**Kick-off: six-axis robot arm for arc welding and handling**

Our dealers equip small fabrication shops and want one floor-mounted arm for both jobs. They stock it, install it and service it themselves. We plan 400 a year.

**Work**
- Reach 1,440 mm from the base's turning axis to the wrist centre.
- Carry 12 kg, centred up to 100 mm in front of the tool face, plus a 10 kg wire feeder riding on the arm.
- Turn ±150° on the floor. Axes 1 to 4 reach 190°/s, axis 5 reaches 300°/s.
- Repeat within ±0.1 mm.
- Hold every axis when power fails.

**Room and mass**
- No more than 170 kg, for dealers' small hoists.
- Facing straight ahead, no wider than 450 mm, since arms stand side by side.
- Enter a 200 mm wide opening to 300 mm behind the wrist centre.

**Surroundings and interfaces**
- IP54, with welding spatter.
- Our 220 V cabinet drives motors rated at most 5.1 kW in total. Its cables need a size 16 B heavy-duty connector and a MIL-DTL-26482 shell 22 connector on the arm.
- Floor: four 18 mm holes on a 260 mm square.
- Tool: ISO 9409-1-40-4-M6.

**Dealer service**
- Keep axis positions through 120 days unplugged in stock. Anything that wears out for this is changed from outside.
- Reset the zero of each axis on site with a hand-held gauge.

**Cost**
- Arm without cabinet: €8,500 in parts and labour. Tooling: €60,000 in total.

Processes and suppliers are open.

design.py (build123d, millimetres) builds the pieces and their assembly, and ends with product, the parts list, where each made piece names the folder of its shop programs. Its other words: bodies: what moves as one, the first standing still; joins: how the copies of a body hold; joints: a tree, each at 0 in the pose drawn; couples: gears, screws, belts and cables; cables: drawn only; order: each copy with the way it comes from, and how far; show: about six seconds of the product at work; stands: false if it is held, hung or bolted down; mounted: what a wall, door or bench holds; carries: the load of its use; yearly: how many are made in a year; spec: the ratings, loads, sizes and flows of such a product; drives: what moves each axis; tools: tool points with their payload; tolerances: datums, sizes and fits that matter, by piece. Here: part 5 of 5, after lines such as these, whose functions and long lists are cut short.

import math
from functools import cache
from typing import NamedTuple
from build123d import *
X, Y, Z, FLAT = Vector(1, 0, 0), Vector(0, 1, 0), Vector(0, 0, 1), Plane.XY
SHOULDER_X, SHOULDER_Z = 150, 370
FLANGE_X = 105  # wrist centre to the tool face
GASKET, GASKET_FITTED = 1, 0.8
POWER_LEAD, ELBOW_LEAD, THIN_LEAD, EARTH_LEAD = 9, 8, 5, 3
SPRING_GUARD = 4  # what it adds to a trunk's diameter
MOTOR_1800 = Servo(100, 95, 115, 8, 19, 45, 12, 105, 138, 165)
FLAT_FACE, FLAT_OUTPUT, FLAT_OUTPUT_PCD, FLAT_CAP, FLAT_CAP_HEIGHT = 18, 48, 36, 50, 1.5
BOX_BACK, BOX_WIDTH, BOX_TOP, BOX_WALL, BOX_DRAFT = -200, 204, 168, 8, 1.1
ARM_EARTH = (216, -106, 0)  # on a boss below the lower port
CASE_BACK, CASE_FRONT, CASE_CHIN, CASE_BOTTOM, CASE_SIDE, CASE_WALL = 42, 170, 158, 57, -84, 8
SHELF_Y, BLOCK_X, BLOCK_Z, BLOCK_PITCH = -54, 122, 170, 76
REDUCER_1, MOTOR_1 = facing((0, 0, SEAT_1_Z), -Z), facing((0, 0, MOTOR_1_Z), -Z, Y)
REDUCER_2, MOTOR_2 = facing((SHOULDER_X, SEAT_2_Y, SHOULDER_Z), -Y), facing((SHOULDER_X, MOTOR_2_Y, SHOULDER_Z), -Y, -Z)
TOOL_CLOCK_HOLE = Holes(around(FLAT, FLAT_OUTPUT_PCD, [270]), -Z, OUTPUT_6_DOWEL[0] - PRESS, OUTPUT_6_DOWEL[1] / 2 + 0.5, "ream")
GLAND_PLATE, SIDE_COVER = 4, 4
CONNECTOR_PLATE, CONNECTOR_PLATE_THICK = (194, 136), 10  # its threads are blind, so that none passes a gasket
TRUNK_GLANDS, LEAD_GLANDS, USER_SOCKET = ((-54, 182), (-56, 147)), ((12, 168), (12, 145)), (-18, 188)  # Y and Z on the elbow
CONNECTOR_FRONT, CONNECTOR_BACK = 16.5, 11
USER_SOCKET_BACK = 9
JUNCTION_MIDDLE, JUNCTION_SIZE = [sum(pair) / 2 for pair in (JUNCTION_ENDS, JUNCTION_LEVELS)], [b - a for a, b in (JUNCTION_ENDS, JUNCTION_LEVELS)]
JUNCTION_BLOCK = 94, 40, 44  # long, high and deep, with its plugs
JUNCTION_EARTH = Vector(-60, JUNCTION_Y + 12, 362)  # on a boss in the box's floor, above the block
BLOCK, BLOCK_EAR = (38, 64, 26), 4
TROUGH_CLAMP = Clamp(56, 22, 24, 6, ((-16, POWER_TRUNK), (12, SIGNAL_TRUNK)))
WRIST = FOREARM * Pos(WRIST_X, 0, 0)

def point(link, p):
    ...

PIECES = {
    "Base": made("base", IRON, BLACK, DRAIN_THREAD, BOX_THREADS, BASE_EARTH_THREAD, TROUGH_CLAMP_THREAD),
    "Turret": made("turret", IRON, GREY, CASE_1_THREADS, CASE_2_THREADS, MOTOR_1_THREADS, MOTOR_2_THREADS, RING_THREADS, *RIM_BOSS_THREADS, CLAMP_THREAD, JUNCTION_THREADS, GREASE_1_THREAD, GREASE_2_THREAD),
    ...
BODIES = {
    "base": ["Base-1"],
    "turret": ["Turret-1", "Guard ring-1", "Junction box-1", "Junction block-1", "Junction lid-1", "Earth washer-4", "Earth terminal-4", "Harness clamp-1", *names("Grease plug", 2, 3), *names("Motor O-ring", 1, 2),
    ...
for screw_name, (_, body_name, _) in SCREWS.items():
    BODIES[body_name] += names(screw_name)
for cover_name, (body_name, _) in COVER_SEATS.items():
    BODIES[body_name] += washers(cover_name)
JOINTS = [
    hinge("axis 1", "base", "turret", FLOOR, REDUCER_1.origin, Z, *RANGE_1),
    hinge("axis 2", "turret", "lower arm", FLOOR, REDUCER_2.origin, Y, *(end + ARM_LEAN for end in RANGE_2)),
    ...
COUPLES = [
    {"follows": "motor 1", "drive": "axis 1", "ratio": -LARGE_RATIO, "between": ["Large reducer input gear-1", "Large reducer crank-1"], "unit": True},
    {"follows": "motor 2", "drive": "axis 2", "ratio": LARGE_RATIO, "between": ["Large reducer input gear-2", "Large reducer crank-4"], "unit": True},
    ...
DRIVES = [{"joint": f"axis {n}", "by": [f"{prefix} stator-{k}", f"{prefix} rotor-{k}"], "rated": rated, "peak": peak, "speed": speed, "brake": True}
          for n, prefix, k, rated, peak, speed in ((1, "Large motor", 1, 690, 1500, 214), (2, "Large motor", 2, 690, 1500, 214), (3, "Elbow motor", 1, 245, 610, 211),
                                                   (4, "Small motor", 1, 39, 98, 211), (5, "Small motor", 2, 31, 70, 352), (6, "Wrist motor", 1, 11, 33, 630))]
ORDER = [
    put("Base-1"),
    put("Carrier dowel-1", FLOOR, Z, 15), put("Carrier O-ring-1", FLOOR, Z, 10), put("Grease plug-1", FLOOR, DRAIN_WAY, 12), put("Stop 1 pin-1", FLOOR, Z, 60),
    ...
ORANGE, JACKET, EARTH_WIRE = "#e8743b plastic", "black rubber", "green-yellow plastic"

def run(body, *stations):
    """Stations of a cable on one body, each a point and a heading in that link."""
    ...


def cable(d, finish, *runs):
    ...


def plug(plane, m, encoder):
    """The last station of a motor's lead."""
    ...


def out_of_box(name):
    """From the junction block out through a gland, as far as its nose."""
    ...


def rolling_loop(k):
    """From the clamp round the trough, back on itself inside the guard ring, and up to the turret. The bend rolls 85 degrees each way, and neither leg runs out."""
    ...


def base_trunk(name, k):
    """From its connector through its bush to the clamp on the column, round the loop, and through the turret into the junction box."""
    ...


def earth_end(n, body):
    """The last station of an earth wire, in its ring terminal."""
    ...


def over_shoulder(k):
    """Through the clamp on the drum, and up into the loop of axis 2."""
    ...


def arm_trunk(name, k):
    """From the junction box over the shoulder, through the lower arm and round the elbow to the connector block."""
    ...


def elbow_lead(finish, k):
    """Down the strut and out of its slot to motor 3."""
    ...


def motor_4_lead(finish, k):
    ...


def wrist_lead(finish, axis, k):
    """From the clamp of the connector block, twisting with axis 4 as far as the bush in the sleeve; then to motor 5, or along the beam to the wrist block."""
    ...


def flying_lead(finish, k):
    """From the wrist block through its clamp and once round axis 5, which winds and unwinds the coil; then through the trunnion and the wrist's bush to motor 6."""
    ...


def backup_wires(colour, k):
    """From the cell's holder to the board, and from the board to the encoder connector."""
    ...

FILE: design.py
CONNECTOR_INSIDE = BOX_BACK - 2 * GASKET_FITTED - CONNECTOR_PLATE_THICK + CONNECTOR_BACK
USER_INSIDE = CASE_BACK - GASKET_FITTED - GLAND_PLATE + USER_SOCKET_BACK

# Supply rails. The cabinet (4.6 kVA) is left out; its two-channel stop circuit takes the torque off all six drives and drops the brakes.
#   Motor phases, 220 V from one drive each, with earth: motors 1 and 2 10 A (22 A peak), motor 3 6.5 A (13 A), motors 4 and 5 1.5 A (4 A), motor 6 1.1 A (3.5 A). The drives limit the peaks.
#   Brakes, 24 V from the cabinet's brake outputs: 0.8 A each on axes 1 to 3, 0.3 A each on axes 4 to 6.
#   Phases and brakes: power connector (40 A pins for the phases of motors 1 to 3), 16 mm trunk of 31 cores, junction block, orange leads to motors 1 and 2;
#     12 mm trunk of 21 cores, connector block, orange leads to motors 3 to 5, and by the wrist block to motor 6. The blocks' power plugs bear 25 A, the wrist block's 5 A.
#   Cores: 1.5 mm2 for motors 1 and 2 and for earth, 0.75 for motor 3, 0.34 for the wrist motors and the brakes. The cabinet's drives and fuses protect them.
#   Earth: from the power connector to a screw on the plate and one in the base; along the trunks to each motor, whose flange earths its link;
#     from the junction block by wires of their own to the lower arm and the junction box; from each link and the box through serrated washers to their covers.
#   Encoders, 5 V 0.1 A each and a serial pair to their drives, in screened plugs of their own: encoder connector, 11 mm trunk, junction block, black leads 1 and 2;
#     10 mm trunk, connector block, black leads 3 to 6.
#   Encoder backup, 3.6 V 0.6 mA in all: battery, backup board, a pair to the encoder connector's back, then with the encoder cores.
#   Tool signals, 24 V 1 A from the cabinet's inputs and outputs: eight cores with the encoders' to the connector block, and on to the user socket. The tool's hose runs outside, on the pads of arm and forearm.
CABLES = [
    base_trunk("power", 0), base_trunk("signal", 1),
    *(cable(d + SPRING_GUARD, "blackened steel", rolling_loop(k)) for k, (_, d) in enumerate(TROUGH_CLAMP.cables)),  # close-wound spring guards, which hold the loops up and keep spatter off
    cable(POWER_LEAD, ORANGE, run("turret", *out_of_box("motor 1"), ((-156, 98, 380), Z), ((-116, 98, 420), X), ((-34, 100, 412), (1, 0, -0.25)), plug(MOTOR_1, MOTOR_1800, 0))),
    cable(THIN_LEAD, JACKET, run("turret", *out_of_box("encoder 1"), ((-46, 98, 456), (1, -0.3, 0.3)), plug(MOTOR_1, MOTOR_1800, 1))),
    cable(POWER_LEAD, ORANGE, run("turret", *out_of_box("motor 2"), ((78, 132, 268), (0, 0.35, -1)), ((114, 146, 216), X), ((SHOULDER_X, 138, 258), Z), plug(MOTOR_2, MOTOR_1800, 0))),
    cable(THIN_LEAD, JACKET, run("turret", *out_of_box("encoder 2"), ((84, 168, 284), (0.15, 0.4, -1)), ((118, 192, 226), (1, 0.2, 0)), ((SHOULDER_X, 196, 272), Z), plug(MOTOR_2, MOTOR_1800, 1))),
    arm_trunk("upper power", 0), arm_trunk("upper signal", 1),
    elbow_lead(ORANGE, 0), elbow_lead(JACKET, 1), motor_4_lead(ORANGE, 0), motor_4_lead(JACKET, 1),
    *(wrist_lead(finish, axis, k) for axis in (5, 6) for k, finish in enumerate((ORANGE, JACKET))), flying_lead(ORANGE, 0), flying_lead(JACKET, 1),
    cable(THIN_LEAD, JACKET, run("elbow", ((BLOCK_X - BLOCK[0] / 2, SHELF_Y - 8, 197), -X), ((USER_INSIDE, *USER_SOCKET), -X))),
    *backup_wires("red plastic", 0), *backup_wires("black plastic", 1),
    cable(EARTH_LEAD, EARTH_WIRE, run("base", ((CONNECTOR_INSIDE, 45, 48), X), ((-176, 42, 44), (1, -0.3, -0.1)), earth_end(0, "base"))),
    cable(EARTH_LEAD, EARTH_WIRE, run("base", ((CONNECTOR_INSIDE, 45, 72), X), ((-184, 44, 58), -Z), ((-194, 32, 45), (-0.4, -1, -0.2)), earth_end(1, "base"))),
    cable(EARTH_LEAD, EARTH_WIRE, run("turret", *out_of_box("earth"), ((68, 58, 424), (0.35, -0.6, 0.8)), *over_shoulder(2)),
          run("lower arm", ((140, 54, -142), (1, -0.5, 0.15)), ((ARM_EARTH[0], -80, -66), (0.15, -0.8, 1)), earth_end(2, "lower arm"))),
    cable(EARTH_LEAD, EARTH_WIRE, run("turret", ((JUNCTION_EARTH.X + 28, JUNCTION_EARTH.Y + 3, JUNCTION_MIDDLE[1] + JUNCTION_BLOCK[1] / 2), Z), earth_end(3, "turret"))),
]

product = {
    "name": "Six-axis welding and handling robot, 1,440 mm, 12 kg",
    "yearly": 400,
    "pieces": PIECES,
    "bodies": BODIES,
    "joins": [["Carrier dowel-1", "Base-1", "press"], ["Carrier dowel-2", "Lower arm-1", "press"], ["Carrier dowel-3", "Lower arm-1", "press"], ["Hub dowel-1", "Forearm hub-1", "press"],
              ["Tool dowel-1", "Tool flange-1", "press"], ["Stop 1 pin-1", "Base-1", "press"], ["Stop 4 pin-1", "Elbow housing-1", "press"], ["Stop 5 pin-1", "Forearm-1", "press"],
              ["Grommet-1", "Elbow housing-1", "press"], ["Power bush-1", "Base-1", "press"], ["Signal bush-1", "Base-1", "press"],
              ["Cable sleeve-1", "Forearm hub-1", "press"], ["Sleeve bush-1", "Cable sleeve-1", "press"], ["Wrist bush-1", "Wrist housing-1", "press"],
              ["Mouth bearing outer ring-1", "Elbow housing-1", "glue"],
              ["Wrist bearing outer ring-1", "Wrist housing-1", "press"]],  # with retaining compound, for a warm housing lets the fit go
    "joints": JOINTS,
    "couples": COUPLES,
    "drives": DRIVES,
    "tools": [{"on": "Tool flange-1", "at": point(WRIST, X * FLANGE_X), "payload_kg": 12}],
    "cables": CABLES,
    "tolerances": {"Tool flange": {"features": [{"at": list(p), "d": d, "position": 0.02} for p, d in ((Z * -1, FLAT_OUTPUT), (TOOL_CLOCK_HOLE.at[0] + Z, TOOL_CLOCK_HOLE.d))]}},  # its register and its dowel go in together
    "order": ORDER,
    "show": [
        {"move": {"axis 1": -85, "axis 2": 45, "axis 3": -30, "axis 5": 55}, "seconds": 1.3},
        {"move": {"axis 2": 78, "axis 3": -52, "axis 4": -45, "axis 5": 62, "axis 6": -140}, "seconds": 0.9},
        {"move": {"axis 1": 90, "axis 4": 75, "axis 6": 140}, "seconds": 2.4, "steady": True},
        {"move": {"axis 2": 30, "axis 3": -70, "axis 4": 0, "axis 5": -50}, "seconds": 0.8},
        {"move": {"axis 1": 0, "axis 2": 0, "axis 3": 0, "axis 5": 0, "axis 6": 0}, "seconds": 1.2}],
    "carries": [{"on": ["Tool flange-1"], "newtons": 118}, {"on": ["Elbow housing-1"], "newtons": 98}],
    "stands": False,  # it is bolted to the floor of a guarded cell
    "mounted": ["Base-1"],
    "spec": {"grams": 150000, "volts": 220, "watts": 5100, "ip": 54, "mates": [["Base-1", "holes 260"], ["Tool flange-1", "PCD 40"]]},
}
